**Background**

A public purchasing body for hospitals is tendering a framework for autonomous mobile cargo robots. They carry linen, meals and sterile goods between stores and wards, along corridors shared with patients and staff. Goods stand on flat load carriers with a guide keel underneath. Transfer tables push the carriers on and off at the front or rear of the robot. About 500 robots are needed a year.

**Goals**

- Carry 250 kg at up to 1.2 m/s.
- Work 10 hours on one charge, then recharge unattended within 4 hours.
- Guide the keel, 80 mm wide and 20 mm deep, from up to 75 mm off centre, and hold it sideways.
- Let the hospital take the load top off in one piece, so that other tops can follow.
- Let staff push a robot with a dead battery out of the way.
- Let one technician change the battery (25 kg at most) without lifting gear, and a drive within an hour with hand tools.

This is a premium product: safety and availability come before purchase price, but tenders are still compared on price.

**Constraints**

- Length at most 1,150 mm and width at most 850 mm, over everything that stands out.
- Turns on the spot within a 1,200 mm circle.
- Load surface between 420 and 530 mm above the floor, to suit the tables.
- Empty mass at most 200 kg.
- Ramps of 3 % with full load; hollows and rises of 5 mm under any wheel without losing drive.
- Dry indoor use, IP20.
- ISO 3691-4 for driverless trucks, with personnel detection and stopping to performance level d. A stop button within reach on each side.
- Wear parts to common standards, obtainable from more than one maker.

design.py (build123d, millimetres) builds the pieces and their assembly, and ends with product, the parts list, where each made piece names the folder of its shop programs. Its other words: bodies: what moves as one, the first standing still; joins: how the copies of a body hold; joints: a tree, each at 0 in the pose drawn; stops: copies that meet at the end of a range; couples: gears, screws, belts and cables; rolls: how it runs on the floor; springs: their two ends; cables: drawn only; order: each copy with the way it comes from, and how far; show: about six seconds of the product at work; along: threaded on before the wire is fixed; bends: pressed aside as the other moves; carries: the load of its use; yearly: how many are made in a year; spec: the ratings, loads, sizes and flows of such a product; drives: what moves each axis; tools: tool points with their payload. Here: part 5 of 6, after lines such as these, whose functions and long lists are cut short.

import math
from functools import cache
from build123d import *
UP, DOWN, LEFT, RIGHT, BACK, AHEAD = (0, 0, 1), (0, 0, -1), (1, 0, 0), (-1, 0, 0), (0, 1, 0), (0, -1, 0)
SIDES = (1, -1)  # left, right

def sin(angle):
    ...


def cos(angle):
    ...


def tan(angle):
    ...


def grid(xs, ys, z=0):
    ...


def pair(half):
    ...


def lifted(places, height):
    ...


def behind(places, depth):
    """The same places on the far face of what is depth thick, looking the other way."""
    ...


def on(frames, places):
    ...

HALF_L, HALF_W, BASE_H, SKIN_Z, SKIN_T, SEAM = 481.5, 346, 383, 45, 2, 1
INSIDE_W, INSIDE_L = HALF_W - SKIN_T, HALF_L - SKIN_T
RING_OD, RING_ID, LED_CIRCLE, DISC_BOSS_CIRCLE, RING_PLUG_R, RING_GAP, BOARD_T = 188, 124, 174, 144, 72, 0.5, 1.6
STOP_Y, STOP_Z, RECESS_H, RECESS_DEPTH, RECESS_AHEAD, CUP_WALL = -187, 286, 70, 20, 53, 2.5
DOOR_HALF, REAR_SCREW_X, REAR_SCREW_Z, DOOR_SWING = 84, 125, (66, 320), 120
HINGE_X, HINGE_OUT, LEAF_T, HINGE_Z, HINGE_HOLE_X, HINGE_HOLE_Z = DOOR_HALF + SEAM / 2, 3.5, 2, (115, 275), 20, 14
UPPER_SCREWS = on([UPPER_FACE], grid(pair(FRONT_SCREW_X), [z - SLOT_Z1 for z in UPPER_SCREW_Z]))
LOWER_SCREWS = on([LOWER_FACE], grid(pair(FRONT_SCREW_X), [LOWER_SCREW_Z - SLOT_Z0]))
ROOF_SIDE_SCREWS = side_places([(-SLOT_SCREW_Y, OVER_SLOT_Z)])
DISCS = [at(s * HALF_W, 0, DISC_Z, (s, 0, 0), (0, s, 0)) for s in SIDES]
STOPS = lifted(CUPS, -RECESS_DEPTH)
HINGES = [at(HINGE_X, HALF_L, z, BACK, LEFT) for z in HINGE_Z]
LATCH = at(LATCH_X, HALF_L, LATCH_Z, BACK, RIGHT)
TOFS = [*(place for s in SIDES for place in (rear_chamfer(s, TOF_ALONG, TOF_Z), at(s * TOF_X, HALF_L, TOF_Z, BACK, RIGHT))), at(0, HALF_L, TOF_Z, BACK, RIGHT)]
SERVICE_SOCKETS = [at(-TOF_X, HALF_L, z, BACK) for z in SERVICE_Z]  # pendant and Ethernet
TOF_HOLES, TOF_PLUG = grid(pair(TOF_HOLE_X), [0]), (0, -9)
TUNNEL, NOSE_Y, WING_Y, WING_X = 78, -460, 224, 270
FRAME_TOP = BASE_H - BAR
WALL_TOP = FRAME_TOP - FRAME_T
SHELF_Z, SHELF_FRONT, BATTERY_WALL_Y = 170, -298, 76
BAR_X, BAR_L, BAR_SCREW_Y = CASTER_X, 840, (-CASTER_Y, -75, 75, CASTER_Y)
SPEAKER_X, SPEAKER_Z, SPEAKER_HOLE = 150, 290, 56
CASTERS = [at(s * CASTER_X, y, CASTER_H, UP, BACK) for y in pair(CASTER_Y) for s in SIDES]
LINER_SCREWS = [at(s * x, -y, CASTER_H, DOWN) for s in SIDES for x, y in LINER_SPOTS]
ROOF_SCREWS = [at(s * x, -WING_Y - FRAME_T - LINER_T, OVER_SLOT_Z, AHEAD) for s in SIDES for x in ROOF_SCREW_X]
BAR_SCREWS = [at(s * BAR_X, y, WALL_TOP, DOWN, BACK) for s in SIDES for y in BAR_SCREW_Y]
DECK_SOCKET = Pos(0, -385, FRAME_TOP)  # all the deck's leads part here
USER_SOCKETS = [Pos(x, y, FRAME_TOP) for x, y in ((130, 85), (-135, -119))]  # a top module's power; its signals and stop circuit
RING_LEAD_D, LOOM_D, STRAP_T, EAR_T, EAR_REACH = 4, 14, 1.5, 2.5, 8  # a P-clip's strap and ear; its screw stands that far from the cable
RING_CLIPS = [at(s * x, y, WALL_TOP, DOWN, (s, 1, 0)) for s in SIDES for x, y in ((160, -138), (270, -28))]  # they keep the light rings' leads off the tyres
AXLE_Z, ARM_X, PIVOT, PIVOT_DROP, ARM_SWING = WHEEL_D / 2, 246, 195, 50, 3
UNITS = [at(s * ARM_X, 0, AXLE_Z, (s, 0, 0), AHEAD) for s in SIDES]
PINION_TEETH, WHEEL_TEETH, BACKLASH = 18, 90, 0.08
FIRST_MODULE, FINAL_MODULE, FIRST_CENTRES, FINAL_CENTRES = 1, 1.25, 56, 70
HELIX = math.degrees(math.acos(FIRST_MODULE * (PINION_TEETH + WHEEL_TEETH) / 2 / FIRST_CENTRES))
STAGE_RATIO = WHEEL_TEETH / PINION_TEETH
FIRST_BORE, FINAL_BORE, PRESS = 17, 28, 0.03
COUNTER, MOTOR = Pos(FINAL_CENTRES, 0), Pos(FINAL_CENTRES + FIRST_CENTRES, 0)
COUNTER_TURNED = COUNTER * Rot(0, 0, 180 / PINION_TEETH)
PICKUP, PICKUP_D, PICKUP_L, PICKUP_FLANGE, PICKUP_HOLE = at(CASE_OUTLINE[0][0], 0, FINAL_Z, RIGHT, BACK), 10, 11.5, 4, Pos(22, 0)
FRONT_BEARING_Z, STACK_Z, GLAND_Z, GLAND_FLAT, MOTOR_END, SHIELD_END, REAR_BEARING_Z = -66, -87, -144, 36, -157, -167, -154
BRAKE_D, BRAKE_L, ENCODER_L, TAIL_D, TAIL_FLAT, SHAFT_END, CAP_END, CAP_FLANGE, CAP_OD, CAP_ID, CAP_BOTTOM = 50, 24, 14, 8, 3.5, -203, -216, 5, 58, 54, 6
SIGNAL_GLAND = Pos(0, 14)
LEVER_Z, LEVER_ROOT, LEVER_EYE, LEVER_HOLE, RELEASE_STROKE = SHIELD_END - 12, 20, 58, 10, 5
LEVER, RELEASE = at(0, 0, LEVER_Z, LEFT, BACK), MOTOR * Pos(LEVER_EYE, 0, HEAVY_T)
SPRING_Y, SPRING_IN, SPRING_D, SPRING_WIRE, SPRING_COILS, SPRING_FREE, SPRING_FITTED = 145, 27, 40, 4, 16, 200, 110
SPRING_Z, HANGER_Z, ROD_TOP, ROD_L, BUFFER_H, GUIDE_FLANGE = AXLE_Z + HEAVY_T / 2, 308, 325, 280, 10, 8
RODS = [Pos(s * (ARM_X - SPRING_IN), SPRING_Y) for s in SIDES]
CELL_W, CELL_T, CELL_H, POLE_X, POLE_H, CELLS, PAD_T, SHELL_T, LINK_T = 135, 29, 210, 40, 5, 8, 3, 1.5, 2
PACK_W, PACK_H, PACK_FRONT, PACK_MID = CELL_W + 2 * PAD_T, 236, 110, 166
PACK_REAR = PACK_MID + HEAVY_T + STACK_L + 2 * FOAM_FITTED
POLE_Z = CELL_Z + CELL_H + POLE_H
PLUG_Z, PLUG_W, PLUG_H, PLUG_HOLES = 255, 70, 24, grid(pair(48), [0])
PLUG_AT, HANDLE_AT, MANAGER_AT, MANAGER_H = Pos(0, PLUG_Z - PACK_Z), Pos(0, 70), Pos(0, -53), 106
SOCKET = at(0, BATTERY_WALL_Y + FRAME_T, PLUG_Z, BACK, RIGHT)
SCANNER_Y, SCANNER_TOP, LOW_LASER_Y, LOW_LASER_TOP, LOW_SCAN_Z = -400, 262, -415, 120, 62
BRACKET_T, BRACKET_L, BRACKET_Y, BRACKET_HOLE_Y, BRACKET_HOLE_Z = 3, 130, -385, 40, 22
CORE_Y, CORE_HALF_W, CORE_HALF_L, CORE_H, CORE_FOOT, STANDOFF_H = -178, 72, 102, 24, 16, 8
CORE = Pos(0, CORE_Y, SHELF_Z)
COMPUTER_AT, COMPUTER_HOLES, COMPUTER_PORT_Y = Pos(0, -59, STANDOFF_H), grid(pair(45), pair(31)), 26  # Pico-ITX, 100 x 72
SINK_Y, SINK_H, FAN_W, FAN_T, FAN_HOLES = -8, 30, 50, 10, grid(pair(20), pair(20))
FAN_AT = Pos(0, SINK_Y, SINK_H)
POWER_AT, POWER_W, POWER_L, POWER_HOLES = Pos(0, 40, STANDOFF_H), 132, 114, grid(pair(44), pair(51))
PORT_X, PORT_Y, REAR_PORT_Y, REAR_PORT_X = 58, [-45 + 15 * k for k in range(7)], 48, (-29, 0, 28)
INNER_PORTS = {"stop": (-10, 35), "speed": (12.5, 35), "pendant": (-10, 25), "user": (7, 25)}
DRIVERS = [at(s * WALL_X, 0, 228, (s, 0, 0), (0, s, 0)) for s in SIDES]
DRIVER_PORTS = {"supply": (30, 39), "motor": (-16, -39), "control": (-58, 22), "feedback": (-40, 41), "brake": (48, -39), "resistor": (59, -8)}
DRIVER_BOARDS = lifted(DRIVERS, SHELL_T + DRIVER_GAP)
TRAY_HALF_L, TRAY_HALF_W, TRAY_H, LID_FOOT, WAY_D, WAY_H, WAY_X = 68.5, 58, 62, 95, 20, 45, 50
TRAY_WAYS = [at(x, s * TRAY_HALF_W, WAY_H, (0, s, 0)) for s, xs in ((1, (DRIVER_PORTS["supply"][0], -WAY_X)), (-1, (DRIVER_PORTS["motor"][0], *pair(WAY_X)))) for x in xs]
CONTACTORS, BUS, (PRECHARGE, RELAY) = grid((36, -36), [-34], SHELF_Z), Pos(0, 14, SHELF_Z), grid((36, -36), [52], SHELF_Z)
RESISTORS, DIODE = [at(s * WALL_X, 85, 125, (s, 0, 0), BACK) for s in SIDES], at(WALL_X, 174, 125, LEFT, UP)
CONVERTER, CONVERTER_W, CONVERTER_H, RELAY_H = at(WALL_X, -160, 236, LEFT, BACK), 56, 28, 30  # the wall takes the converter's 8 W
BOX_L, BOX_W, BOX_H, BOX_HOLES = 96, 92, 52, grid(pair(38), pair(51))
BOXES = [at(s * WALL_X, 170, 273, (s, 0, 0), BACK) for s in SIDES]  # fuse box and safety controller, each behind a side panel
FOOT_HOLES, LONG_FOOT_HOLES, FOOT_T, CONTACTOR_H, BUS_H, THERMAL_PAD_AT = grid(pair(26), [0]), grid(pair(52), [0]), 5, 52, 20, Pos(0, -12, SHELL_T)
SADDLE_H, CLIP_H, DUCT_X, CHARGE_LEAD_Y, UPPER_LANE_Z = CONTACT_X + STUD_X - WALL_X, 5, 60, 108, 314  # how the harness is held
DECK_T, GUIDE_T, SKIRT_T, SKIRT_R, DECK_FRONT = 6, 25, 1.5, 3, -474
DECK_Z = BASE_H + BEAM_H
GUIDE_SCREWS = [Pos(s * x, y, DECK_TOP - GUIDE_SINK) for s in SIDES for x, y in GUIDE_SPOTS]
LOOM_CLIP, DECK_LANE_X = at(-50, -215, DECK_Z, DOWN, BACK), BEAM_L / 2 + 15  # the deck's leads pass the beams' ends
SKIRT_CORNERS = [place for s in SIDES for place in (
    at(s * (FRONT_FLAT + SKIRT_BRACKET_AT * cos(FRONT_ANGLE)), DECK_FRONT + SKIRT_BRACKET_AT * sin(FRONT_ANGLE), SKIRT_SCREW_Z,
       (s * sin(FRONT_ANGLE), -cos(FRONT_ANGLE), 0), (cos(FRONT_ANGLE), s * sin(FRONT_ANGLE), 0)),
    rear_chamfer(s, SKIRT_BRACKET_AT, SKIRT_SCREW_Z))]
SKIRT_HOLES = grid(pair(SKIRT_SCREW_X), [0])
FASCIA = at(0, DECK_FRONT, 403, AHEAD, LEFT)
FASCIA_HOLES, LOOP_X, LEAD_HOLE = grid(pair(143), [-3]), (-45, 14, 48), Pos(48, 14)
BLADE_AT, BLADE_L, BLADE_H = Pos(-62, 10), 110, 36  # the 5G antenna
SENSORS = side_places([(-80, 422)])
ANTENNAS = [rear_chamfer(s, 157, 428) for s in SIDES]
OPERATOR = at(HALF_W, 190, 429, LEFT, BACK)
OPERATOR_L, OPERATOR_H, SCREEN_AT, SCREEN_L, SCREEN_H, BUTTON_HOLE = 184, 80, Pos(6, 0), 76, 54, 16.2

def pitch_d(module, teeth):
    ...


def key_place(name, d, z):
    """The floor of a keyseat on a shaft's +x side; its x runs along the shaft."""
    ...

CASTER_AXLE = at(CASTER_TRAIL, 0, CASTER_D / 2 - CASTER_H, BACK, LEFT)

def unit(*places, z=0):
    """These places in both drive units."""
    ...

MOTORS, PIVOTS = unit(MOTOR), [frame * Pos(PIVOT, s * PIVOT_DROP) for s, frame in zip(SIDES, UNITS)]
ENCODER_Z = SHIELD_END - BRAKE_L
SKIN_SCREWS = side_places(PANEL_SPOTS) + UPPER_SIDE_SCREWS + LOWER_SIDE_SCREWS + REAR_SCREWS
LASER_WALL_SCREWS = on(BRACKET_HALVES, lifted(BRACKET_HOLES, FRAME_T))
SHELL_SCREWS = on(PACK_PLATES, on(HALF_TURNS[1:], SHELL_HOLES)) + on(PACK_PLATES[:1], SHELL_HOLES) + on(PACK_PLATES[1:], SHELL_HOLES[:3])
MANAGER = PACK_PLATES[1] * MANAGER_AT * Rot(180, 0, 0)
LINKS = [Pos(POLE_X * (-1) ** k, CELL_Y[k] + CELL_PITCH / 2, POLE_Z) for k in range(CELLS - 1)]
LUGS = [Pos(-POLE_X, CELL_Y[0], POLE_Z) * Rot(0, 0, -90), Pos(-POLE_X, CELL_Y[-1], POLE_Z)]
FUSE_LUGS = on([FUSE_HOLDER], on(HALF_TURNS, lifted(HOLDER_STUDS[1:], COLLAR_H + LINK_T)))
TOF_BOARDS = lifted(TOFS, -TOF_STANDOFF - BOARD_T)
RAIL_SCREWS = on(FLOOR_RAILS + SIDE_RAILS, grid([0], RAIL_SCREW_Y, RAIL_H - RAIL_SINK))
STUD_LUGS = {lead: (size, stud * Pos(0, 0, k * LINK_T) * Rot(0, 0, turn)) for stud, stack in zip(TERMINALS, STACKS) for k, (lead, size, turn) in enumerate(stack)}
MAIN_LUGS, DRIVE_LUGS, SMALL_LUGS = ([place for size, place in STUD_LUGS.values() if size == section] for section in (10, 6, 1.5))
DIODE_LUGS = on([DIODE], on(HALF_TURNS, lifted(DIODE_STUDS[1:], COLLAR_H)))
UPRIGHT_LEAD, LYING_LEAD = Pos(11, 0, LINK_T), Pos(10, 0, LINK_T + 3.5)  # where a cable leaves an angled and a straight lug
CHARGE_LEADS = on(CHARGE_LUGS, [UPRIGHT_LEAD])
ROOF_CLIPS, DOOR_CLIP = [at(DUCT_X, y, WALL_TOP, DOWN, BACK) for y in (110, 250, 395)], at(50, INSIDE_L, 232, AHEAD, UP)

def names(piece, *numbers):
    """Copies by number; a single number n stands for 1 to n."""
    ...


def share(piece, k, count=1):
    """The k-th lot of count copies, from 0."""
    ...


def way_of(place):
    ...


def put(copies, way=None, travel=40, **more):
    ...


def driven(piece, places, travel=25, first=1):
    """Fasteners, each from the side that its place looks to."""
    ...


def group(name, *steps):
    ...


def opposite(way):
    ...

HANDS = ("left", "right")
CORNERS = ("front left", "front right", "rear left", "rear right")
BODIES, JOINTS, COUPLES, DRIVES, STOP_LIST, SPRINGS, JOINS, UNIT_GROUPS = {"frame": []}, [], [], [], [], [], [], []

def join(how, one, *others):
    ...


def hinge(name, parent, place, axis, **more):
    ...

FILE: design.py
for k, (hand, s) in enumerate(zip(HANDS, SIDES)):
    def one(piece, k=k):
        return f"{piece}-{k + 1}"

    def rings(piece, number=None, k=k):
        return [f"{piece} {ring} ring-{number or k + 1}" for ring in ("inner", "outer")]

    outboard, inboard = (s, 0, 0), (-s, 0, 0)
    arm, wheel, counter, rotor = (f"{hand} {part}" for part in ("suspension", "wheel", "countershaft", "rotor"))
    wheel_rings, axle_rings, front_rings, rear_rings = (rings(piece) for piece in ("Wheel bearing", "Axle bearing", "Front motor bearing", "Rear motor bearing"))
    floor_rings, cover_rings = (rings("Countershaft bearing", 2 * k + n) for n in (1, 2))
    bushes, dowels, buffers, rod_nuts = share("Pivot bush", k, 2), share("Gear cover dowel", k, 2), share("Travel buffer", k, 2), share("Rod nut", k, 3)
    screws = {piece: share(piece, k, count) for piece, count in
              (("Arm bolt, thread lock", 4), ("Gear cover screw, thread lock", 6), ("Motor screw, thread lock", 4), ("Brake screw, thread lock", 3), ("Encoder screw", 2), ("End shield screw, thread lock", 4))}

    BODIES[arm] = [*map(one, ("Swing arm", "Pivot tube", "Spring seat", "Gear housing", "Gear cover", "Shaft seal", "Motor housing", "Motor stator", "Bearing wave washer", "End shield",
                              "Brake body", "Lever boot", "Release body", "Encoder body", "Encoder cap", "Motor gland", "Encoder gland", "Speed sensor", "Speed sensor screw, thread lock")),
                   *bushes, *dowels, *sum(screws.values(), []), *(both[1] for both in (wheel_rings, axle_rings, front_rings, rear_rings, floor_rings, cover_rings))]
    BODIES[wheel] = [*map(one, ("Axle", "Final gear", "Final gear key", "Seal sleeve", "Wheel hub", "Wheel tread", "Wheel key", "Wheel end cap", "Wheel bolt, thread lock")),
                     wheel_rings[0], axle_rings[0]]
    BODIES[counter] = [*map(one, ("Countershaft", "First gear", "First gear key")), floor_rings[0], cover_rings[0]]
    BODIES[rotor] = [*map(one, ("Rotor shaft", "Motor rotor", "Brake disc", "Encoder disc")), front_rings[0], rear_rings[0]]
    hinge(arm, "frame", PIVOTS[k], LEFT, range=list(pair(ARM_SWING)))  # below 0 the wheel follows a dip in the floor
    hinge(wheel, arm, UNITS[k], LEFT)
    hinge(counter, arm, UNITS[k] * COUNTER, LEFT)
    hinge(rotor, arm, MOTORS[k], LEFT)
    knob, lever, lever_ratio = f"{hand} brake release", f"{hand} brake lever", round(math.degrees(1 / (LEVER_EYE - LEVER_ROOT)), 1)
    BODIES[knob], BODIES[lever] = [one("Release knob")], [one("Brake yoke"), one("Brake lever")]
    JOINTS.append({"name": knob, "type": "slide", "on": arm, "moves": knob, "at": list((UNITS[k] * RELEASE).position), "axis": list(outboard), "range": [0, RELEASE_STROKE],
                   "holds_by": [one("Release body"), one("Release knob")]})
    hinge(lever, arm, MOTORS[k] * LEVER * Pos(0, 0, LEVER_ROOT), (0, 0, s), range=[0, round(RELEASE_STROKE * lever_ratio, 1)])
    COUPLES.append({"follows": lever, "drive": knob, "ratio": lever_ratio, "cable": True})
    STOP_LIST += [{"joint": knob, "at": end, "between": [one("Release knob"), one("Release body")]} for end in (0, RELEASE_STROKE)]
    COUPLES += [{"follows": counter, "drive": wheel, "ratio": -STAGE_RATIO, "between": [one("Countershaft"), one("Final gear")]},
                {"follows": rotor, "drive": counter, "ratio": -STAGE_RATIO, "between": [one("Rotor shaft"), one("First gear")]}]
    # 1.27 N m x 25 at 92 % gives 29; the drive board limits the current to twice the rated one. The full load on a 3 % slope, speeding up at 0.5 m/s2, asks 21.
    # The drives ramp the speed at 1.2 m/s2 at most, under which the empty robot stays on all its casters
    DRIVES.append({"joint": wheel, "by": [one("Motor stator"), one("Motor rotor")], "rated": 29, "peak": 58, "speed": 690, "brake": True})
    STOP_LIST += [{"joint": arm, "at": angle, "between": [one("Spring seat"), buffer]} for angle, buffer in zip((ARM_SWING, -ARM_SWING), buffers)]
    SPRINGS.append({"copy": one("Suspension spring"), "from": [arm, list((RODS[k] * Pos(0, 0, SPRING_Z)).position)], "to": ["frame", list((RODS[k] * Pos(0, 0, SPRING_Z + SPRING_FITTED)).position)]})

    wings = [f"Frame wing-{k + n}" for n in (1, 3)]
    join("weld", one("Frame wall"), "Tunnel floor-1", "Battery wall-1", "Controller shelf-1", "Retainer bar-1", "Top plate-1", one("Door post"), wings)  # MAG fillet welds
    for wing, n in zip(wings, (k + 1, k + 3)):
        join("weld", wing, f"Skin post-{n}", f"Caster shelf-{n}", "Top plate-1")
        join("weld", one("Frame wall"), f"Caster shelf-{n}")
    join("weld", wings[0], share("Pivot lug", k, 2), one("Slot end wall"))
    join("weld", one("Lug gusset"), wings[0], one("Caster shelf"))
    join("weld", one("Spring hanger"), wings[1], "Top plate-1")
    join("weld", one("Swing arm"), one("Pivot tube"), one("Spring seat"))
    join("press", one("Pivot tube"), bushes)  # bushes, dowels, seals and clinch parts are sold oversize or serrated, and drawn to their nominal size
    join("press", one("Spring rod"), buffers)
    join("snap", one("Pivot pin"), share("Pivot clip", k, 2))
    join("snap", one("Frame wall"), share("Wall grommet", k, 2))
    join("clamp", one("Frame wall"), one("Edge trim"))
    join("snap", wings[1], one("Wing grommet"))
    join("press", one("Axle"), one("Final gear"), wheel_rings[0], axle_rings[0])
    join("press", one("Countershaft"), one("First gear"), floor_rings[0], cover_rings[0])
    join("press", one("Rotor shaft"), front_rings[0], rear_rings[0])
    join("glue", one("Rotor shaft"), one("Motor rotor"), one("Encoder disc"))  # retaining compound; for the code disc, a grade that comes off
    join("press", one("Gear housing"), dowels, one("Shaft seal"))
    join("press", one("Encoder cap"), one("Lever boot"))
    join("glue", one("Motor housing"), one("Motor stator"))
    join("overmould", one("Wheel hub"), one("Wheel tread"))
    join("glue", one("Light diffuser"), one("Disc cap"))
    join("glue", one("Disc cap"), one("Marker"))
    join("glue", one("Drive tray"), one("Thermal pad"))
    join("snap", one("Drive tray"), share("Tray grommet", k, len(TRAY_WAYS)))
    join("glue", one("Pack shell"), one("Cell side pad"))
    join("press", one("Side panel"), share("Cup stud", k, 4))
    join("snap", one("Side panel"), one("Release plug"))
    join("press", one("Charge contact"), share("Contact stud", k, 2))
    join("press", f"{hand.title()} deck skirt-1", f"Skirt nut-{10 - k}")

    lead = -math.pi * pitch_d(FIRST_MODULE, PINION_TEETH) / tan(HELIX)
    UNIT_GROUPS += [
        group(f"{hand} rotor set", put(one("Rotor shaft")), put(front_rings, inboard, 145), put(one("Motor rotor"), inboard, 135), put(rear_rings, inboard, 55)),
        group(f"{hand} motor", put(one("Motor housing")), put(one("Motor stator"), inboard, 85), put(f"@{hand} rotor set", inboard, 130), put(one("Bearing wave washer"), inboard, 45),
              put(one("End shield"), inboard, 55), put([one("Brake body"), one("Brake disc"), one("Brake yoke")], inboard), put(screws["Brake screw, thread lock"], inboard),
              put([one("Encoder body"), one("Encoder disc")], inboard), put(screws["Encoder screw"], inboard), put(one("Encoder cap"), inboard, 50),
              put(screws["End shield screw, thread lock"], inboard, 70), put(one("Motor gland"), BACK), put(one("Encoder gland"), inboard),
              put(one("Lever boot"), AHEAD, 10), put(one("Brake lever"), AHEAD, 15)),
        group(f"{hand} countershaft set", put(one("Countershaft")), put(one("First gear key"), way_of(UNITS[k] * COUNTER_TURNED * key_place("first", FIRST_BORE, 0)), 15),
              put(one("First gear"), inboard), put(floor_rings, outboard, 15), put(cover_rings, inboard, 15)),
        group(f"{hand} gear set", put(one("Axle")), put(one("Final gear key"), AHEAD, 15), put(one("Final gear"), inboard, 50), put(wheel_rings, outboard, 65), put(axle_rings, inboard, 20),
              put(f"@{hand} countershaft set", AHEAD)),
        group(f"{hand} arm", put(one("Swing arm")), put(one("Pivot tube"), inboard), put(one("Spring seat"), inboard), put(bushes[0], outboard), put(bushes[1], inboard)),
        group(f"{hand} drive wheel", put(one("Wheel hub")), put(one("Wheel tread"), in_place="poured")),
        group(f"{hand} drive unit", put(one("Gear housing")), put(f"@{hand} gear set", inboard, 120), put(dowels, inboard), put(one("Gear cover"), inboard), put(screws["Gear cover screw, thread lock"], inboard),
              put(f"@{hand} motor", inboard, 35, lead=lead, at=list(MOTORS[k].position)), put(screws["Motor screw, thread lock"], inboard), put(one("Shaft seal"), outboard, 45),
              put(one("Seal sleeve"), outboard, 50), put(one("Speed sensor"), BACK, 20), put(one("Speed sensor screw, thread lock"), BACK, 20),
              put(f"@{hand} arm", outboard, 150), put(screws["Arm bolt, thread lock"], outboard), put(one("Wheel key"), AHEAD, 15),
              put(f"@{hand} drive wheel", outboard, 50), put(one("Wheel end cap"), outboard), put(one("Wheel bolt, thread lock"), outboard)),
        group(f"{hand} drive tray", put(one("Drive tray")), driven("Tray grommet", on([DRIVERS[k]], TRAY_WAYS), 10, 1 + k * len(TRAY_WAYS)), put(one("Thermal pad"), outboard, 65)),
        put(f"@{hand} drive tray", outboard), put(share("Drive board spacer", k, 4), outboard, 65), put(one("Drive board"), outboard, 65), put(share("Drive board screw", k, 4), outboard, 65),
        put(one("Drive lid"), outboard, 70), put(share("Drive lid screw", k, 4), outboard, 70),
        put(one("Edge trim"), DOWN, 115), put(one("Wing grommet"), BACK, 12),
        put(one("Spring rod"), DOWN, 30), put(rod_nuts[1], path=[[0, 0, 14], [50 * s, 0, 0]]), put(rod_nuts[0], DOWN, 270), put(rod_nuts[2], DOWN, 190),
        put(one("Spring guide"), DOWN, 185),  # right up, with its lock nut; it is wound down to the preload once the droop nut is on
        put(buffers[0], DOWN, 90), put(one("Suspension spring"), DOWN, 170), put(f"@{hand} drive unit", DOWN, 180), put(one("Pivot pin"), outboard, 220),
        put(share("Pivot clip", k, 2), DOWN), put(buffers[1], DOWN), put(one("Droop washer"), DOWN), put(one("Droop nut"), DOWN),
        put([one("Release body"), one("Release knob")], path=[[20 * s, 0, 0], [0, 45, 0], [100 * s, 0, 0]]),
        put(share("Wall grommet", k, 2), outboard, 12), put(one("Speaker"), BACK), put(share("Speaker screw", k, 4), BACK),
    ]

for k, corner in enumerate(CORNERS):
    BODIES[f"{corner} swivel"], BODIES[f"{corner} caster wheel"] = share("Caster fork", k), share("Caster wheel", k)
    hinge(f"{corner} swivel", "frame", CASTERS[k], UP)
    hinge(f"{corner} caster wheel", f"{corner} swivel", CASTERS[k] * CASTER_AXLE, LEFT)
    join("press", f"Skirt bracket-{k + 1}", share("Skirt nut", k, 2))
    join("press", f"Laser bracket-{k + 1}", share("Laser bracket nut", k, 2))

BODIES["door"] = ["Battery door-1", *names("Hinge door leaf", 2), *names("Door nut", 4), *names("Hinge screw", 3, 4), *names("Hinge screw", 7, 8), "Latch body-1", "Latch nut-1",
                  "Rear sensor board-5", "Rear sensor window-5", "Cable clip-4", *share("Rear sensor standoff", 4, 2), *share("Rear sensor screw", 4, 2)]
BODIES["latch"] = ["Latch plug-1", "Latch cam-1"]
hinge("door", "frame", HINGES[0] * Pos(0, 0, HINGE_OUT), DOWN, range=[0, DOOR_SWING], after={"latch": 90}, holds_by="hand")
hinge("latch", "door", LATCH, BACK, range=[0, 90], holds_by=["Latch body-1", "Latch plug-1"])

TOF_CARRIERS = 2 * ["Left rear skin-1"] + 2 * ["Right rear skin-1"] + ["Battery door-1"]
for k, carrier in enumerate(TOF_CARRIERS):
    join("press", carrier, share("Rear sensor standoff", k, 2))
    join("glue", carrier, share("Rear sensor window", k))
join("weld", "Battery wall-1", "Tunnel floor-1", "Controller shelf-1")
join("press", "Battery door-1", names("Door nut", 4))
join("press", "Slot floor-1", names("Front skin nut", 2), names("Slot floor nut", 4))
join("press", "Slot roof-1", names("Front skin nut", 3, 6), names("Slot roof nut", 2))
join("press", "Controller tray-1", names("Controller standoff", 8))
join("press", "Centre strip-1", names("Strip stud", 4))
join("glue", "Pack shell-1", "Cell floor pad-1")
join("glue", "Pack shell-2", names("Cell retainer strip", 2))
join("glue", "Pack inner plate-1", "Cell end pad-1")
join("glue", "Pack rear plate-1", "Cell end pad-2")
join("snap", "Pack inner plate-1", names("Pack grommet", 2))
for k in range(1, CELLS):
    join("glue", f"Battery cell-{k}", f"Cell separator-{k}")
join("glue", "Frame wall-2", names("Cable saddle", 2))
join("glue", "Frame wall-1", "Cable saddle-3")
join("glue", "Deck plate-1", names("Cable saddle", 4, 5))
join("glue", "Top plate-1", names("Cable clip", 3))
join("glue", "Battery door-1", "Cable clip-4")
join("glue", "Fascia-1", names("Marker", 3, 4))
join("glue", "Upper front skin-1", "Name plate-1")
join("glue", "Right deck skirt-1", "Mobile antenna-1")
join("glue", "Operator plate-1", "Display-1")
join("snap", "Left deck skirt-1", "Skirt grommet-1")


def rear_sensor(k):
    outside = way_of(TOFS[k])
    inside = opposite(outside)
    return [put(share("Rear sensor standoff", k, 2), outside, 10), put(share("Rear sensor window", k), inside, 10), put(share("Rear sensor board", k), inside, 10),
            put(share("Rear sensor screw", k, 2), inside, 10)]


def frame_corner(k, *more):
    """A wing with what its slots take; it then goes into the wall's slots as one."""
    lengthwise, outboard = (AHEAD, BACK)[k // 2], (SIDES[k % 2], 0, 0)
    return [group(f"{CORNERS[k]} corner", put(share("Frame wing", k)), put(share("Caster shelf", k), lengthwise), *more, put(share("Skin post", k), outboard)),
            put(f"@{CORNERS[k]} corner", outboard)]


def laser_mount(k, laser, screws):
    """The two brackets go on the walls first; the laser then bridges them."""
    halves = [(f"laser bracket {n + 1}", n, way_of(LASER_WALL_SCREWS[2 * n])) for n in (2 * k, 2 * k + 1)]
    return [*(group(name, put(share("Laser bracket", n)), put(share("Laser bracket nut", n, 2), opposite(way), 10)) for name, n, way in halves),
            *(step for name, n, way in halves for step in (put(f"@{name}", AHEAD, 170), put(share("Laser bracket screw", n, 2), way, 25))), put(laser, AHEAD, 170), put(screws, UP, 25)]


def on_wall(part, first_screw, last_screw, side, ahead):
    """Into a wheel bay at the side panel's opening, and back along the wall."""
    return [put(copies, path=[[25 * side, 0, 0], [0, -ahead, 0], [250 * side, 0, 0]]) for copies in (part, names("Power part screw", first_screw, last_screw))]


def terminal_nuts(first, last, way):
    return [put(names(piece, first, last), way, 25) for piece in ("Terminal spring washer", "Terminal nut")]


def side_panel(k):
    outside = way_of(DISCS[k])
    inside = opposite(outside)
    return group(f"{HANDS[k]} side panel", put(share("Side panel", k)), put(share("Cup stud", k, 4), outside, 15), put(share("Stop cup", k), inside), put(share("Cup nut", k, 4), inside),
                 put(share("Stop button collar", k) + share("Stop button", k), outside), put(share("Stop button contacts", k), inside), put(share("Ring board washer", k, 4), outside),
                 put(share("Light ring board", k), outside), put(share("Light diffuser", k), outside), put(share("Diffuser screw", k, 4), inside),
                 put(share("Disc cap", k), outside), put(share("Marker", k), outside), put(share("Release plug", k), outside, 12))

def skirt(k, *more):
    outside, aerial = way_of(SENSORS[k]), way_of(ANTENNAS[k])
    return group(f"{HANDS[k]} skirt", put(f"{HANDS[k].title()} deck skirt-1"), put(f"Skirt nut-{10 - k}", BACK, 10), put(share("Side sensor", k) + share("Side sensor window", k), outside),
                 put(share("Side sensor screw", k, 2), opposite(outside)), put(share("Radio antenna", k), aerial), put(share("Antenna nut", k), opposite(aerial), 15), *more)


ORDER = [
    put("Frame wall-1"), put("Battery wall-1", RIGHT), put("Tunnel floor-1", RIGHT), put("Controller shelf-1", RIGHT), put("Retainer bar-1", RIGHT), put("Frame wall-2", RIGHT),
    *(step for k in (0, 1) for step in frame_corner(k, put(share("Pivot lug", k, 2), BACK), put(share("Lug gusset", k), AHEAD), put(share("Slot end wall", k), BACK))),
    *(step for k in (2, 3) for step in frame_corner(k, put(share("Spring hanger", k - 2), AHEAD))),
    put(names("Door post", 2), BACK), put("Top plate-1", UP),
    *(step for k in (0, 1) for step in (
        group(f"{HANDS[k]} load bar", put(share("Load bar", k)), put(share("Bar slot nut", k, 4) + names("Bar slot nut", 9 + 3 * k, 11 + 3 * k), BACK, BAR_L)), put(f"@{HANDS[k]} load bar", UP))),
    *driven("Bar screw, thread lock", BAR_SCREWS), put(names("Cable saddle", 2), RIGHT), put("Cable saddle-3", LEFT), put(names("Cable clip", 3), path=[[0, 0, -50], [0, 400, 0]]),
    *laser_mount(1, "Low laser-1", names("Laser screw", 5, 6)), *laser_mount(0, ["Safety scanner-1", "Scanner window-1"], names("Laser screw", 4)),
    group("slot floor", put("Slot floor-1"), driven("Front skin nut", behind(LOWER_SCREWS, 0), 8), put(names("Slot floor nut", 4), UP, 10)),
    group("slot roof", put("Slot roof-1"), driven("Front skin nut", behind(UPPER_SCREWS, 0), 8, 3), driven("Slot roof nut", behind(ROOF_SIDE_SCREWS, 0), 10)),
    put("@slot floor", AHEAD, 260), *driven("Slot floor screw", LINER_SCREWS), put("@slot roof", AHEAD, 260), *driven("Slot roof screw", ROOF_SCREWS),
    *(put([f"Caster {part}-{k}" for part in ("mount", "fork", "wheel")], DOWN, 130) for k in range(1, 5)), put(names("Caster bolt, thread lock", 16), DOWN),
    group("charge contacts", put("Charge block-1"), put(names("Charge contact", 2), DOWN), put(names("Contact stud", 4), DOWN), put(names("Contact nut", 4), UP),
          put(names("Charge lug", 2), UP), put(names("Contact nut", 5, 6), UP)),
    put("@charge contacts", DOWN), put(names("Charge block screw", 2), DOWN),
    *(put(share("Drive contactor", k) + share("Contactor stud", k, 2), UP, 180) for k in (0, 1)), put(["Minus bus bar-1", *names("Bus bar stud", 4)], UP, 180),
    put(["Precharge resistor-1", "Precharge relay-1"], UP, 180), put(names("Power part screw", 10), UP, 180),
    *(put(lug, UP, 25) for piece, places in (("Main lug", MAIN_LUGS), ("Drive lug", DRIVE_LUGS), ("Small lug", SMALL_LUGS)) for lug in names(piece, len(places))), *terminal_nuts(1, 8, UP),
    *on_wall(["Charge diode-1", *names("Diode stud", 2)], 15, 16, 1, 70), put(names("Diode lug", 2), LEFT, 25), *terminal_nuts(9, 10, LEFT),
    *on_wall("Fuse box-1", 17, 20, 1, 170), *on_wall("Safety controller-1", 21, 24, -1, 170),
    put("Control converter-1", path=[[25, 0, 0], [0, 120, 0], [250, 0, 0]]), put(names("Power part screw", 25, 26), LEFT, 270),
    *(step for k, s in enumerate(SIDES) for step in (put(share("Braking resistor", k), (s, 0, 0), 270), put(share("Power part screw", 5 + k, 2), (s, 0, 0), 270))),
    put(["User power socket-1", "User signal socket-1", "Deck socket-1"], UP), put(names("Socket nut", 2), DOWN), put(names("Deck socket screw", 2), UP),
    put(names("Ring lead clip", 4), DOWN), put(names("Clip screw", 4), DOWN),
    *UNIT_GROUPS,
    put(names("Battery rail", 4), BACK, 380), *driven("Rail screw", RAIL_SCREWS),
    put(names("Battery top rail", 2), path=[[0, 0, -20], [0, 400, 0]]),
    *(put(share("Top rail screw", k, 2), path=[[-25 * s, 0, 0], [0, 0, -40], [0, 400, 0]]) for k, s in enumerate(SIDES)), put(names("Battery buffer", 2), BACK, 420),
    put("Battery socket-1", BACK, 420), put(names("Socket bush", 2), BACK), put(names("Connector screw", 3, 4), BACK),
    group("controller", put("Controller tray-1"), put(names("Controller standoff", 8), DOWN, 12), put(["Navigation computer-1", "Power board-1"], UP, 60), put(names("Controller board screw", 8), UP),
          put("Computer fan-1", UP), put(names("Fan screw", 4), UP)),
    put("@controller", UP, 180), put("Controller lid-1", UP, 180), put(names("Controller screw", 4), UP),  # the harness is laid and plugged in from here on, through the open hatch
    group("pack rear", put("Pack rear plate-1"), put("Cell end pad-2", AHEAD)),
    *(group(f"cell {k}", put(f"Battery cell-{k}"), put(f"Cell separator-{k}", BACK)) for k in range(1, CELLS)),
    group("battery", put("Pack inner plate-1"), put(names("Pack grommet", 2), UP), put("Cell end pad-1", BACK), put("Battery manager-1", AHEAD), put(names("Manager screw", 4), AHEAD),
          put(["Fuse holder-1", *names("Fuse holder stud", 2)], AHEAD), put(names("Fuse holder screw", 2), AHEAD), put("Pack fuse-1", AHEAD), put(names("Cell lug", 3, 4), AHEAD), terminal_nuts(11, 12, AHEAD),
          put("Pack shell-1", DOWN), put("Pack front plate-1", AHEAD),
          put("Cell floor pad-1", UP, 240), put("Cell side pad-1", UP, 240), *(put(f"@cell {k}", UP, 240) for k in range(1, CELLS)), put(f"Battery cell-{CELLS}", UP, 240), put("@pack rear", BACK),
          driven("Pack screw", SHELL_SCREWS[:15]), put([*names("Cell link", CELLS - 1), *names("Cell lug", 2)], UP), put(names("Cell spring washer", 2 * CELLS), UP),
          put(names("Cell screw", 2 * CELLS), UP), put("Cell side pad-2", RIGHT),
          put(names("Cell retainer strip", 2), UP), put("Battery plug-1", AHEAD), put(names("Connector screw", 2), AHEAD), put("Pack shell-2", (-1, 0, 1)), driven("Pack screw", SHELL_SCREWS[15:], first=16),
          put("Battery strap-1", UP), put(names("Strap screw", 4), UP), put("Battery handle-1", BACK), put(names("Handle screw", 2), BACK)),
    put("@battery", BACK, 400), put("Battery retainer-1", BACK, 60), put(names("Retainer screw", 4), BACK),
    side_panel(0), side_panel(1), put("@left side panel", LEFT, 80), put("@right side panel", RIGHT, 80),
    group("battery door", put("Battery door-1"), rear_sensor(4), put(names("Door nut", 4), AHEAD, 10), put("Cable clip-4", AHEAD),
          put(["Latch body-1", "Latch plug-1"], BACK), put("Latch nut-1", AHEAD, 12), put("Latch cam-1", AHEAD, 12)),
    put("@battery door", path=[[9, 0, 0], [0, 40, 0]]),
    group("left rear skin", put("Left rear skin-1"), rear_sensor(0), rear_sensor(1)), put("@left rear skin", way_of(TOFS[0])),
    group("right rear skin", put("Right rear skin-1"), rear_sensor(2), rear_sensor(3), put(["Pendant socket-1", "Ethernet socket-1"], BACK), put(names("Socket nut", 3, 4), AHEAD)),
    put("@right rear skin", way_of(TOFS[2])),
    *(put(share("Hinge skin leaf", k) + share("Hinge door leaf", k), BACK) for k in (0, 1)), put(names("Hinge screw", 8), BACK),
    put("Lower front skin-1", AHEAD, 280), put("Upper front skin-1", AHEAD, 280), *driven("Front skin screw", LOWER_SCREWS + UPPER_SCREWS), *driven("Skin screw", SKIN_SCREWS),
    put("Name plate-1", AHEAD), put("Top cover-1", UP), put(names("Top cover screw", 6), UP),
    *(group(f"skirt bracket {k + 1}", put(share("Skirt bracket", k)), put(share("Skirt nut", k, 2), opposite(way_of(corner)), 10)) for k, corner in enumerate(SKIRT_CORNERS)),
    group("centre strip", put("Centre strip-1"), put(names("Strip stud", 4), UP)),
    *(group(f"deck beam {k}", put(f"Deck beam-{k}"), put(f"Beam slot nut-{k}", RIGHT, 170), put(f"Beam slot nut-{k + 3}", LEFT, 170)) for k in (1, 2, 3)),
    skirt(0, put("Skirt grommet-1", AHEAD, 10), put("Operator plate-1", LEFT), put("Display-1", LEFT), put(["Panel stop collar-1", "Panel stop button-1"], LEFT),
          put(["Brake button-1", "On button-1", "Off button-1", "Key switch-1"], LEFT), put(names("Button nut", 5), RIGHT)),
    skirt(1, put("Mobile antenna-1", AHEAD)),
    group("deck", put("Deck plate-1"), put("@centre strip", UP), put(names("Strip nut", 4), DOWN), *(put(f"@skirt bracket {k}", DOWN) for k in range(1, 5)),
          put(names("Skirt bracket screw", 8), DOWN), *(put(f"@deck beam {k}", DOWN) for k in (1, 2, 3)), put(names("Deck screw, thread lock", 6), UP),
          put(["Loom clip-1", *names("Cable saddle", 4, 5)], DOWN), put("Clip screw-5", DOWN), put(names("Beam washer", 6), UP), put(names("Beam bolt, thread lock", 6), UP, 90),
          put(["Left guide plate-1", "Right guide plate-1"], UP), put(names("Guide plate screw", len(GUIDE_SCREWS)), UP),
          put("@left skirt", LEFT, 360), put("@right skirt", RIGHT, 360), driven("Skirt screw", on(SKIRT_CORNERS, SKIRT_HOLES)),
          put("Fascia-1", AHEAD), put(names("Fascia screw", 2), AHEAD, 30), put(names("Marker", 3, 4), AHEAD)),
    put("Deck plug-1", UP), put("@deck", UP, 100),  # wired on the bench; its plug goes in while it is held 200 above the base
]


# ---- Cables
# Battery, 25.6 V (22 to 30), 72 Ah: cells, 70 A fuse in the plus lead, manager (100 A), blind-mating connector and fuse box, on 10 mm2.
#   The manager's nine taps lie on the links and the two end poles, so that none spans the fuse; each has a 2 A fuse in its ring terminal.
# Charge, 25 A on 6 mm2: plate, ideal diode, 30 A fuse. Off the dock the plates are dead.
# Link, 25.6 V, 19 A rated and 38 A peak a side: 50 A fuse, two contactors in series, 6 mm2 to each drive board; each motor takes 3 x 2.5 mm2 from its board.
#   The first contactor and the precharge relay close 0.5 s before the second, and charge the boards' 3760 uF through 22 ohm: 1.2 A at most, and 99 % in that time.
#   The relay then opens, so that each contactor alone cuts the drives off.
#   Above 31 V each board switches in its braking resistor, 290 W: the loaded robot's 305 J have a way out with a full pack or open contactors.
# Control, 24 V 3 A: 5 A fuse, converter, 1.5 mm2 to the power board. The converter holds 24 V from 18 to 36 V, so also while the drives brake into a full pack.
#   The board feeds safety controller, scanner, low laser, side sensors, pendant and the drive boards' logic, and talks to them over CAN.
# 12 V 3 A from the power board: computer and its fan, which keeps the sink about 25 K over the tunnel's air. 5 V 3 A: light rings, rear sensors, display and the speakers' amplifier.
# A top module: 10 A fuse, 1.5 mm2 to its socket.
# Speed: two sensors a wheel, which share no supply, cable or chip. The motor's encoder, with its commutation tracks, takes 5 V from the drive board, which passes it on to the safety controller;
#   the tooth sensor on the final gear is fed and read by the safety controller alone. That goes by the greater speed, and stops the robot if the two differ by 0.05 m/s.
# On and off: the on button's second contact wakes the battery manager, which closes its discharge switch; the off button has the computer open it.
# Stop circuit: two channels, each with its own test pulses, through the left, the right and the panel's stop button and the top module's socket to the safety controller, which also takes
#   the scanner's two outputs and the pendant's enabling switch. It alone feeds the coils of contactors and relay and, on both poles, the brakes, 24 V 0.3 A each; no drive board can hold a brake open.
#   At a stop it drops RUN, and the drives slow at 1.2 m/s2. It cuts brakes and contactors at standstill, at once if the wheels miss that ramp, and after 1 s whatever the sensors say.
#   It closes them again only if the mirror contacts of both contactors and the relay have opened and closed, and after a stop button only on the on button's third contact.
#   The brake button is one of its inputs. At each start the drives pull against the brakes, which finds a worn one or a release knob left out.
# Scanner fields: the safety controller picks one of four by the wheels' speed: 0.3 m ahead up to 0.15 m/s, 0.5 m to 0.5, 0.85 m to 0.85 and 1.3 m to 1.2 m/s.
#   Each holds the ramp's way and a third more for lost grip and wear, 0.2 s of response, the scanner's 0.1 m, and 0.15 m for a foot under the scan plane.
#   It allows 0.3 m/s in reverse, also away from what stands in the field.
#   On a site whose ramps give too little grip it is set to 0.85 m/s at most, with the 1.3 m field from 0.15 m/s up.
# Each cable ends in a crimped lug or a keyed plug; lugs are drawn flat, and the plugs on boards and units not at all
CABLES = []


def cable(d, *way, finish="black rubber"):
    """A cable through corner points, each rounded to three diameters or more; a name among them is the body that carries the points after it, a number their radius."""
    body, bend, corners, bends = "frame", 3.1 * d, [], []
    for item in way:
        if isinstance(item, str):
            body = item
        elif isinstance(item, int):
            bend = item
        else:
            corners.append((body, item.position if isinstance(item, Location) else Vector(item)))
            bends.append(bend)
    runs = [(b - a).normalized() for (_, a), (_, b) in zip(corners, corners[1:])]
    through = [(*corners[0], runs[0])]
    for (body, corner), bend, before, after in zip(corners[1:], bends[1:], runs, runs[1:]):
        reach = bend * tan(before.get_angle(after) / 2)
        through += [(body, corner - before * reach, before), (body, corner + after * reach, after)]
    through.append((*corners[-1], runs[-1]))
    apart = [spot for spot, following in zip(through, through[1:]) if (following[1] - spot[1]).length > 1] + through[-1:]
    CABLES.append({"d": d, "finish": finish, "through": [[body, [round(v, 2) for v in spot], [round(v, 3) + 0 for v in run]] for body, spot, run in apart]})


def arch(d, start, height, end, **more):
    """From one upright terminal over to another."""
    cable(d, start, (*start[:2], height), (*end[:2], height), end, **more)


PLUS = {"finish": "#b3261e rubber"}
PLUG_H_ON_BOARD, LANE_Z, POWER_LANE_Z, LOWER_LANE_Z = 6, 286, 305, 298
BOARD_TOP = SHELF_Z + STANDOFF_H + BOARD_T
POWER_Y, PORT_Z, COMPUTER_Y, COMPUTER_Z = CORE_Y + POWER_AT.position.Y, BOARD_TOP + PLUG_H_ON_BOARD, CORE_Y + COMPUTER_AT.position.Y + COMPUTER_PORT_Y, SHELF_Z + STANDOFF_H + 16
SCANNER_PORT, STOP_PORT, LIGHT_PORT, DRIVE_PORT, SIDE_PORT, REAR_PORT, LAST_PORT = (POWER_Y + y for y in PORT_Y)
BACK_ROW, (INLET_X, COIL_X, SOUND_X) = POWER_Y + REAR_PORT_Y, REAR_PORT_X
MANAGER_TOP, MANAGER_Y, SOCKET_Y = MANAGER.position.Z + MANAGER_H / 2, PACK_MID - 14, SOCKET.position.Y - 14
BOX_FRONT, POWER_PIN_X = BOXES[0].position.Y - BOX_L / 2, 23
INNER = {name: (x, POWER_Y + y, PORT_Z) for name, (x, y) in INNER_PORTS.items()}
LEADS = {lead: tuple((place * UPRIGHT_LEAD).position) for lead, (_, place) in STUD_LUGS.items()}

# In the pack
PLUS_POLE, MINUS_POLE, FUSE_IN, FUSE_OUT = (place.position for place in on(LUGS + FUSE_LUGS, [LYING_LEAD]))
cable(7, PLUS_POLE, (PLUS_POLE.X, FUSE_IN.Y, PLUS_POLE.Z + 5), FUSE_IN, **PLUS)
cable(7, FUSE_OUT, (PLUS_POLE.X, FUSE_OUT.Y + 1, MANAGER_TOP), **PLUS)
cable(7, MINUS_POLE, (0, MINUS_POLE.Y, MINUS_POLE.Z + 1), (0, MANAGER_Y, MINUS_POLE.Z + 2), (0, MANAGER_Y, MANAGER_TOP))
for k, tap in enumerate(lifted(LUGS[:1], 6) + lifted(LINKS, LINK_T) + lifted(LUGS[1:], 6)):  # some with a thermistor
    (x, y, _), lane, high = tap.position, 1.3 * (k - CELLS / 2), POLE_Z + 13
    cable(1.2, tap, (x, y, high), (lane, y, high), (lane, MANAGER_Y + 6, high), (lane - 12, MANAGER_Y - 3, high), (lane - 12, MANAGER_Y - 3, MANAGER_TOP))
for d, x, more in ((7, POWER_PIN_X, PLUS), (7, -POWER_PIN_X, {}), (3, 10, {})):  # the last: data, with the wake input
    cable(d, (x, MANAGER_Y, MANAGER_TOP), (x, MANAGER_Y, PLUG_Z), (x, PACK_FRONT + 14, PLUG_Z), **more)


def to_box(x, y, z=UPPER_LANE_Z):
    """Through the power window at y, and along the wall to the fuse box or the safety controller."""
    return (x, y, z), (x, BOX_FRONT, z)


def from_lug(lead, z):
    """Straight up from its lug."""
    return LEADS[lead], (*LEADS[lead][:2], z)


# Link and precharge
RESISTOR_IN, RESISTOR_OUT, RELAY_IN, RELAY_COIL, RELAY_OUT = (tuple(place.position) for place in on([PRECHARGE], grid((13, -13), [0], BUS_H)) + on([RELAY], grid((13, 0, -13), [0], RELAY_H)))
cable(7, (POWER_PIN_X, SOCKET_Y, PLUG_Z), (POWER_PIN_X, -5, PLUG_Z), (POWER_PIN_X, -5, UPPER_LANE_Z), *to_box(106, -5), **PLUS)
cable(7, *from_lug("battery minus", PLUG_Z), (-POWER_PIN_X, SOCKET_Y, PLUG_Z))
cable(7, *from_lug("supply", UPPER_LANE_Z), *to_box(116, LEADS["supply"][1]), **PLUS)
arch(7, LEADS["link out"], 252, LEADS["link in"], **PLUS)
arch(2.5, LEADS["precharge in"], 245, RESISTOR_IN, **PLUS)
arch(2.5, RESISTOR_OUT, 220, RELAY_IN, **PLUS)
arch(2.5, RELAY_OUT, 248, LEADS["precharge out"], **PLUS)
cable(4, RELAY_COIL, (*RELAY_COIL[:2], 235), (-45, 34, LOWER_LANE_Z), *to_box(-95, 34, LOWER_LANE_Z), finish="#efc410 rubber")  # coil and mirror contact

# Control and user supplies
CONVERTER_PLUS, CONVERTER_MINUS, CONVERTER_OUT = (tuple(place.position) for place in on([CONVERTER], [Pos(x, CONVERTER_W / 2, z) for x, z in ((32, 22), (32, 14), (-22, 20))]))
USER_PLUS, USER_MINUS = ((USER_SOCKETS[0] * Pos(0, y, -20)).position for y in (2, -2))
cable(3, CONVERTER_PLUS, (*CONVERTER_PLUS[:2], UPPER_LANE_Z), *to_box(124, -100), **PLUS)
cable(3, *from_lug("converter minus", 262), (20, -43, 290), (55, -43, UPPER_LANE_Z), (CONVERTER_MINUS[0], -43, UPPER_LANE_Z), (*CONVERTER_MINUS[:2], UPPER_LANE_Z), CONVERTER_MINUS)
cable(5, CONVERTER_OUT, (*CONVERTER_OUT[:2], 282), (45, CONVERTER_OUT[1], 282), (INLET_X + 8, -155, 240), (INLET_X, BACK_ROW, 240), (INLET_X, BACK_ROW, PORT_Z + 5), **PLUS)
cable(3, USER_PLUS, *to_box(USER_PLUS.X, USER_PLUS.Y, 306), **PLUS)
cable(3, *from_lug("user minus", 320), (LEADS["user minus"][0], 46, 320), (70, 44, 304), (USER_MINUS.X, 44, 304), (USER_MINUS.X, USER_MINUS.Y, 304), USER_MINUS)

# Charging
LEAD_X, LEAD_Y, _ = CHARGE_LEADS[0].position
DIODE_OUT, DIODE_IN = (place.position for place in on(DIODE_LUGS, [LYING_LEAD]))
cable(6, CHARGE_LEADS[0], DIODE_IN - (0, 0, 20), DIODE_IN, **PLUS)
cable(6, DIODE_OUT, (DIODE_OUT.X, DIODE_OUT.Y, BOXES[0].position.Z - BOX_W / 2), **PLUS)
cable(6, *from_lug("charge minus", UPPER_LANE_Z), (-LEAD_X, LEADS["charge minus"][1], UPPER_LANE_Z), (-LEAD_X, CHARGE_LEAD_Y, UPPER_LANE_Z), (-LEAD_X, CHARGE_LEAD_Y, 190), (-LEAD_X, LEAD_Y, 190), CHARGE_LEADS[1])

# Safety controller, its speed sensors with a bow for the suspension's travel, and the sockets for a top module and for service
for name, x, y in (("stop", -122, -15), ("speed", -112, -6)):
    cable(8, INNER[name], (*INNER[name][:2], 266), (INNER[name][0], y, 266), (-64, y, UPPER_LANE_Z), *to_box(x, y), finish="#efc410 rubber")
PICKUP_WAYS = ([(LEAD_X, CHARGE_LEAD_Y, 175), (LEAD_X, CHARGE_LEAD_Y, LOWER_LANE_Z), (LEAD_X, 40, LOWER_LANE_Z), *to_box(-90, 40, LOWER_LANE_Z)],
               [(-125, 145, 165), (-125, 145, BOXES[1].position.Z - BOX_W / 2)])
for hand, sensor, way in zip(HANDS, unit(PICKUP), PICKUP_WAYS):
    cable(4, f"{hand} suspension", sensor * Pos(0, 7, 10), sensor * Pos(0, 75, 10), "frame", *way, finish="#efc410 rubber")
USER_SIGNAL = (USER_SOCKETS[1] * Pos(0, 0, -20)).position
cable(5, INNER["user"], (*INNER["user"][:2], 215), (-15, USER_SIGNAL.Y - 4, 250), (-45, USER_SIGNAL.Y + 2, SPEAKER_Z), (USER_SIGNAL.X, USER_SIGNAL.Y, SPEAKER_Z), USER_SIGNAL)
for socket, start, x, y in zip(SERVICE_SOCKETS, (INNER["pendant"], (-30, COMPUTER_Y, COMPUTER_Z)), (-160, -168), (-130.5, -145.5)):
    cable(5, start, (*start[:2], SPEAKER_Z), (-30, y, SPEAKER_Z), (x, y, SPEAKER_Z), (x, WING_Y + 40, SPEAKER_Z), (-240, WING_Y + 100, socket.position.Z), socket * Pos(0, 0, -80), socket * Pos(0, 0, -20))

# The deck's leads run under the top plate to its socket. From the plug, one loom with slack to lift the deck by 200 goes to a clip, and fans out there
DECK_PIN, LOOM_END = (DECK_SOCKET * Pos(0, 0, -14)).position, (LOOM_CLIP * Pos(20, 0, LOOM_D / 2 + STRAP_T)).position
HOOD_X, HOOD_Z, SADDLE_Z = PLUG_W / 2 + 2, FRAME_TOP + 24, DECK_Z - SADDLE_H


def to_deck(x, y):
    """Forward from y, and up into the deck's socket."""
    return (x, y, POWER_LANE_Z), (x, DECK_PIN.Y, POWER_LANE_Z), DECK_PIN + (x, 0, 0)


def from_loom(x, z, y):
    """Out of the loom's end, and back to y at the height of the deck's saddles."""
    return LOOM_END + (x, 0, z), (LOOM_END.X + x, y, SADDLE_Z)


cable(LOOM_D, (-HOOD_X, DECK_PIN.Y, HOOD_Z), (-150, DECK_PIN.Y, HOOD_Z - 6), (-150, -290, HOOD_Z - 6), (LOOM_END.X, -290, LOOM_END.Z), LOOM_END)

# Computer
arch(4, (0, POWER_Y - REAR_PORT_Y, PORT_Z + 1), 220, (0, COMPUTER_Y, COMPUTER_Z))
cable(3, (0, SOCKET_Y, PLUG_Z), (0, 46, PLUG_Z), (0, 46, 290), (10, COMPUTER_Y, 294), (10, COMPUTER_Y, COMPUTER_Z))  # the manager's data
cable(2, CORE * COMPUTER_AT * FAN_AT * Pos(-12, FAN_W / 2, FAN_T / 2), (-12, COMPUTER_Y + 2, COMPUTER_Z + 19), (-12, COMPUTER_Y + 2, COMPUTER_Z))

for k, (hand, s) in enumerate(zip(HANDS, SIDES)):
    arm, port_x = f"{hand} suspension", s * PORT_X

    def in_tray(x, y, tray=DRIVERS[k]):
        return (tray * Pos(x, y, WAY_H)).position

    def port(name, out, along=0, board=DRIVER_BOARDS[k]):
        """Over a plug of the drive board, and down to it."""
        x, y = DRIVER_PORTS[name]
        return in_tray(x + along, y), board * Pos(x + along, y, BOARD_T + out)

    def from_below(way, name, along=0):
        """Up through a grommet in the tray's lower wall, and across to a plug."""
        x, y = DRIVER_PORTS[name]
        return *[in_tray(way, -28)] * (abs(x - way) > 15 or y > -28), *port(name, PLUG_H_ON_BOARD, along)

    def in_motor(x, y, z, motor=MOTORS[k]):
        return (motor * Pos(x, y, z)).position

    for along, pole, more in ((3.6, "plus", PLUS), (-3.6, "minus", {})):
        turn, plug = port("supply", 16, along)
        supply = f"{hand} {pole}"  # two of the four lugs aren't in line with the window
        rise, *across = {"left plus": (312, (-5, turn.Y, 312)), "right minus": (245, (-36, turn.Y, 262), (-36, turn.Y, POWER_LANE_Z))}.get(supply, [POWER_LANE_Z])
        cable(6, *from_lug(supply, rise), *across, (turn.X, turn.Y, POWER_LANE_Z), turn, plug, **more)
    for along in pair(1):
        way = s * (WAY_X + 2 * along)
        cable(2.5, *(RESISTORS[k] * Pos(13 * along, 0, z) for z in (BUS_H, WAY_H)), in_tray(way, -75), *from_below(way, "resistor", 2 * s * along))
    control = in_tray(-WAY_X, 45)
    cable(6, (port_x, DRIVE_PORT, PORT_Z), (port_x, DRIVE_PORT, 245), (s * 29, DRIVE_PORT, 290), (s * 29, control.Y, POWER_LANE_Z), (control.X, control.Y, POWER_LANE_Z), control,
          *port("control", PLUG_H_ON_BOARD))
    cable(4, (COIL_X + 2 * s, BACK_ROW, PORT_Z), (COIL_X + 2 * s, BACK_ROW, 246), (6 * s, -62, 246), (6 * s, -62, 205), (20 * s, -46, 205))

    # Motor, encoder and brake, with a bow for the suspension's travel
    sheath, gland_y = in_tray(DRIVER_PORTS["motor"][0], -52), in_motor(-GLAND_FLAT, 0, GLAND_Z)
    bow = ((gland_y.X, sheath.Y + 12, AXLE_Z), "frame", (sheath.X, sheath.Y, AXLE_Z + 45))
    cable(9, arm, in_motor(8 - GLAND_FLAT, 0, GLAND_Z), *bow, sheath, finish="#d9731a rubber")
    for y in (-1, 0, 1):  # its three cores, from the windings to the terminal
        cable(3.2, arm, in_motor(-23, 2.8 * y, GLAND_Z + 11.5), in_motor(-23, 2.8 * y, GLAND_Z), 28, *bow, 10, sheath + (0, 2.5 * s * y, 0), *port("motor", 20, 7.5 * y))
    for name, y, lane, start in (("feedback", -1.6, -2, [in_motor(0, 12.4, ENCODER_Z - ENCODER_L)]),
                                 ("brake", 1.6, 2, [in_motor(10, 19, ENCODER_Z), in_motor(10, 19, ENCODER_Z - 4), in_motor(0, 15.6, CAP_END + 10)])):
        mouth, way = in_motor(0, SIGNAL_GLAND.position.Y + y, CAP_END - 36), s * (lane - WAY_X)
        cable(3, arm, *start, mouth, (mouth.X, -78 + lane, mouth.Z), (0, lane - WAY_X, 130 + 3 * s), "frame", (sheath.X, lane - WAY_X, 130 + 3 * s), *from_below(way, name))
    cable(1.5, f"{hand} brake lever", MOTORS[k] * LEVER * Pos(0, 0, LEVER_EYE), f"{hand} brake release", UNITS[k] * RELEASE * Pos(0, 0, 10), finish="steel")

    # Through the signal window; what goes to a skin has slack to take that off
    ring, (sensor, neighbour) = DISCS[k] * Pos(0, RING_PLUG_R), on(TOF_BOARDS[2 * k:2 * k + 2], [Pos(*TOF_PLUG)])
    cable(5, (port_x, STOP_PORT, PORT_Z), (port_x, STOP_PORT, LANE_Z), (s * 190, STOP_PORT, LANE_Z), (s * 195, STOP_PORT, 215), (s * 240, STOP_Y, 215), (s * 240, STOP_Y, STOP_Z),
          STOPS[k] * Pos(0, 0, -CUP_WALL - 44))
    first, second = on(RING_CLIPS[2 * k:2 * k + 2], [Pos(0, 0, RING_LEAD_D / 2 + STRAP_T)])
    cable(RING_LEAD_D, (port_x, LIGHT_PORT, PORT_Z), (port_x, LIGHT_PORT, LANE_Z + 7), (s * 112, LIGHT_PORT, LANE_Z + 7), (s * 112, LIGHT_PORT, first.position.Z),
          first * Pos((LIGHT_PORT - first.position.Y) / sin(45), 0), second * Pos(36, 0), ring * Pos(s * 30, 15, -75), ring * Pos(0, 0, -70), ring * Pos(0, 0, RING_GAP - PLUG_H_ON_BOARD))
    cable(4, (port_x, REAR_PORT, PORT_Z), (port_x, REAR_PORT, LANE_Z - 8), (s * 160, REAR_PORT, LANE_Z - 8), (s * 160, WING_Y + 40, LANE_Z - 8), (s * 260, WING_Y + 60, 250),
          (s * 150, WING_Y + 105, 215), sensor * Pos(0, 0, -60), sensor * Pos(0, 0, -PLUG_H_ON_BOARD))
    cable(3, sensor * Pos(0, 0, -PLUG_H_ON_BOARD), sensor * Pos(0, 0, -30), neighbour * Pos(0, 0, -30), neighbour * Pos(0, 0, -PLUG_H_ON_BOARD))
    cable(3, (SOUND_X + 2 * s, BACK_ROW, PORT_Z), (SOUND_X + 2 * s, BACK_ROW, 250), (s * 30, -194, 285), (s * 98, -194, 285), (s * 114, -204, SPEAKER_Z), (s * (SPEAKER_X - 20), -204, SPEAKER_Z))

    # To the deck's socket, and on in the deck
    side, aerial, lane = SENSORS[k].position, ANTENNAS[k], s * (DECK_LANE_X - 3.5)
    cable(5, (port_x, SIDE_PORT, PORT_Z), (port_x, SIDE_PORT, POWER_LANE_Z), *to_deck(s * 12, -165))
    cable(5, (-s * 22, COMPUTER_Y, COMPUTER_Z), *to_deck(-s * 22, COMPUTER_Y))
    cable(3, (s * 38, COMPUTER_Y, COMPUTER_Z), (s * 38, COMPUTER_Y, POWER_LANE_Z), *to_deck(s * 29, -260))
    cable(5, *from_loom(4.3 * s, -1, side.Y), (s * 290, side.Y, side.Z), side)
    cable(3, *from_loom(2.5 * s, -4.7, -66), (lane, -66, SADDLE_Z - 2), (lane, 250, SADDLE_Z - 2), aerial * Pos(0, 0, -55), aerial * Pos(0, 0, -12))

    # The 5G antenna's leads hang in loops under the fascia, and go straight to the deck's plug with slack of their own
    hole, x, loop_y = (FASCIA * LEAD_HOLE).position, LOOP_X[k], DECK_FRONT - 8
    start = [(x, loop_y, (FASCIA * BLADE_AT).position.Z - BLADE_H / 2)] if s > 0 else [(BLADE_AT.position.X + BLADE_L / 2, loop_y, hole.Z - 8), (x, loop_y, hole.Z - 8)]
    up, half = hole.X - 2.8 * s, (hole.X - 2.8 * s - x) / 2
    loop = [(x + half - half * cos(a), loop_y, 312 + 4 * k + half - half * sin(a)) for a in range(0, 181, 30)]
    cable(5, *start, *loop, (up, loop_y, hole.Z - 52), (up, loop_y - 10, hole.Z - 28), (up, loop_y - 10, hole.Z), (up, DECK_FRONT + 50 + 3 * s, hole.Z),
          (160 - 3 * s, DECK_FRONT + 50 + 3 * s, hole.Z), (160 - 3 * s, DECK_PIN.Y - 3 * s, HOOD_Z), (HOOD_X, DECK_PIN.Y - 3 * s, HOOD_Z))

# Lasers
SCANNER_BACK, SCANNER_PLUG_Z = BRACKET_Y + 73, 243
cable(6, (PORT_X, SCANNER_PORT, PORT_Z), (PORT_X, SCANNER_PORT, SCANNER_PLUG_Z), (48, SCANNER_BACK, SCANNER_PLUG_Z))
cable(5, (30, COMPUTER_Y, COMPUTER_Z), (30, COMPUTER_Y, SCANNER_PLUG_Z), (30, SCANNER_BACK, SCANNER_PLUG_Z), finish="#2f7a4f rubber")
cable(4, (-PORT_X, SCANNER_PORT, PORT_Z), (-PORT_X, SCANNER_PORT, SCANNER_PLUG_Z), (-50, SCANNER_BACK + 7, SCANNER_PLUG_Z), (-50, SCANNER_BACK + 7, 100), (-15, LOW_LASER_Y + 60, 100), (-15, LOW_LASER_Y + 30, 100))

# The door's sensor: its bow for the hinge lies above the battery's way out
DOOR_PLUG, ROOF_LEAD_Z, DOOR_LEAD_Y, BOW_Y = TOF_BOARDS[4] * Pos(*TOF_PLUG), WALL_TOP - CLIP_H, INSIDE_L - CLIP_H, PACK_REAR + 23

cable(4, (-PORT_X, LAST_PORT, PORT_Z), (-PORT_X, LAST_PORT, 300), (-30, -60, ROOF_LEAD_Z), (DUCT_X, 60, ROOF_LEAD_Z), (DUCT_X, BOW_Y, ROOF_LEAD_Z), (10, BOW_Y, ROOF_LEAD_Z - 4),
      "door", (10, DOOR_LEAD_Y, ROOF_LEAD_Z - 10), (DOOR_CLIP.position.X, DOOR_LEAD_Y, ROOF_LEAD_Z - 16), (DOOR_CLIP.position.X, DOOR_LEAD_Y, DOOR_PLUG.position.Z), DOOR_PLUG * Pos(-24, 0, -24),
      DOOR_PLUG * Pos(0, 0, -24), DOOR_PLUG * Pos(0, 0, -PLUG_H_ON_BOARD))

# Operator panel: one cable to the display, and leads from there to the buttons
SCREEN_BACK = OPERATOR * SCREEN_AT * Pos(0, 0, SKIN_T - 22)
cable(7, (PORT_X, LAST_PORT, PORT_Z), (PORT_X, LAST_PORT, POWER_LANE_Z), *to_deck(4, -125), finish="grey rubber")
cable(7, *from_loom(0, 3, -54), (DECK_LANE_X + 2, -54, SADDLE_Z), (DECK_LANE_X + 2, SCREEN_BACK.position.Y, SADDLE_Z), SCREEN_BACK, finish="grey rubber")
cable(3, (-8, SOCKET_Y, PLUG_Z), (-8, 46, PLUG_Z), (-8, 46, UPPER_LANE_Z + 10), (-4, -60, UPPER_LANE_Z + 10), *to_deck(-4, -125))  # the battery's wake input, from the on button
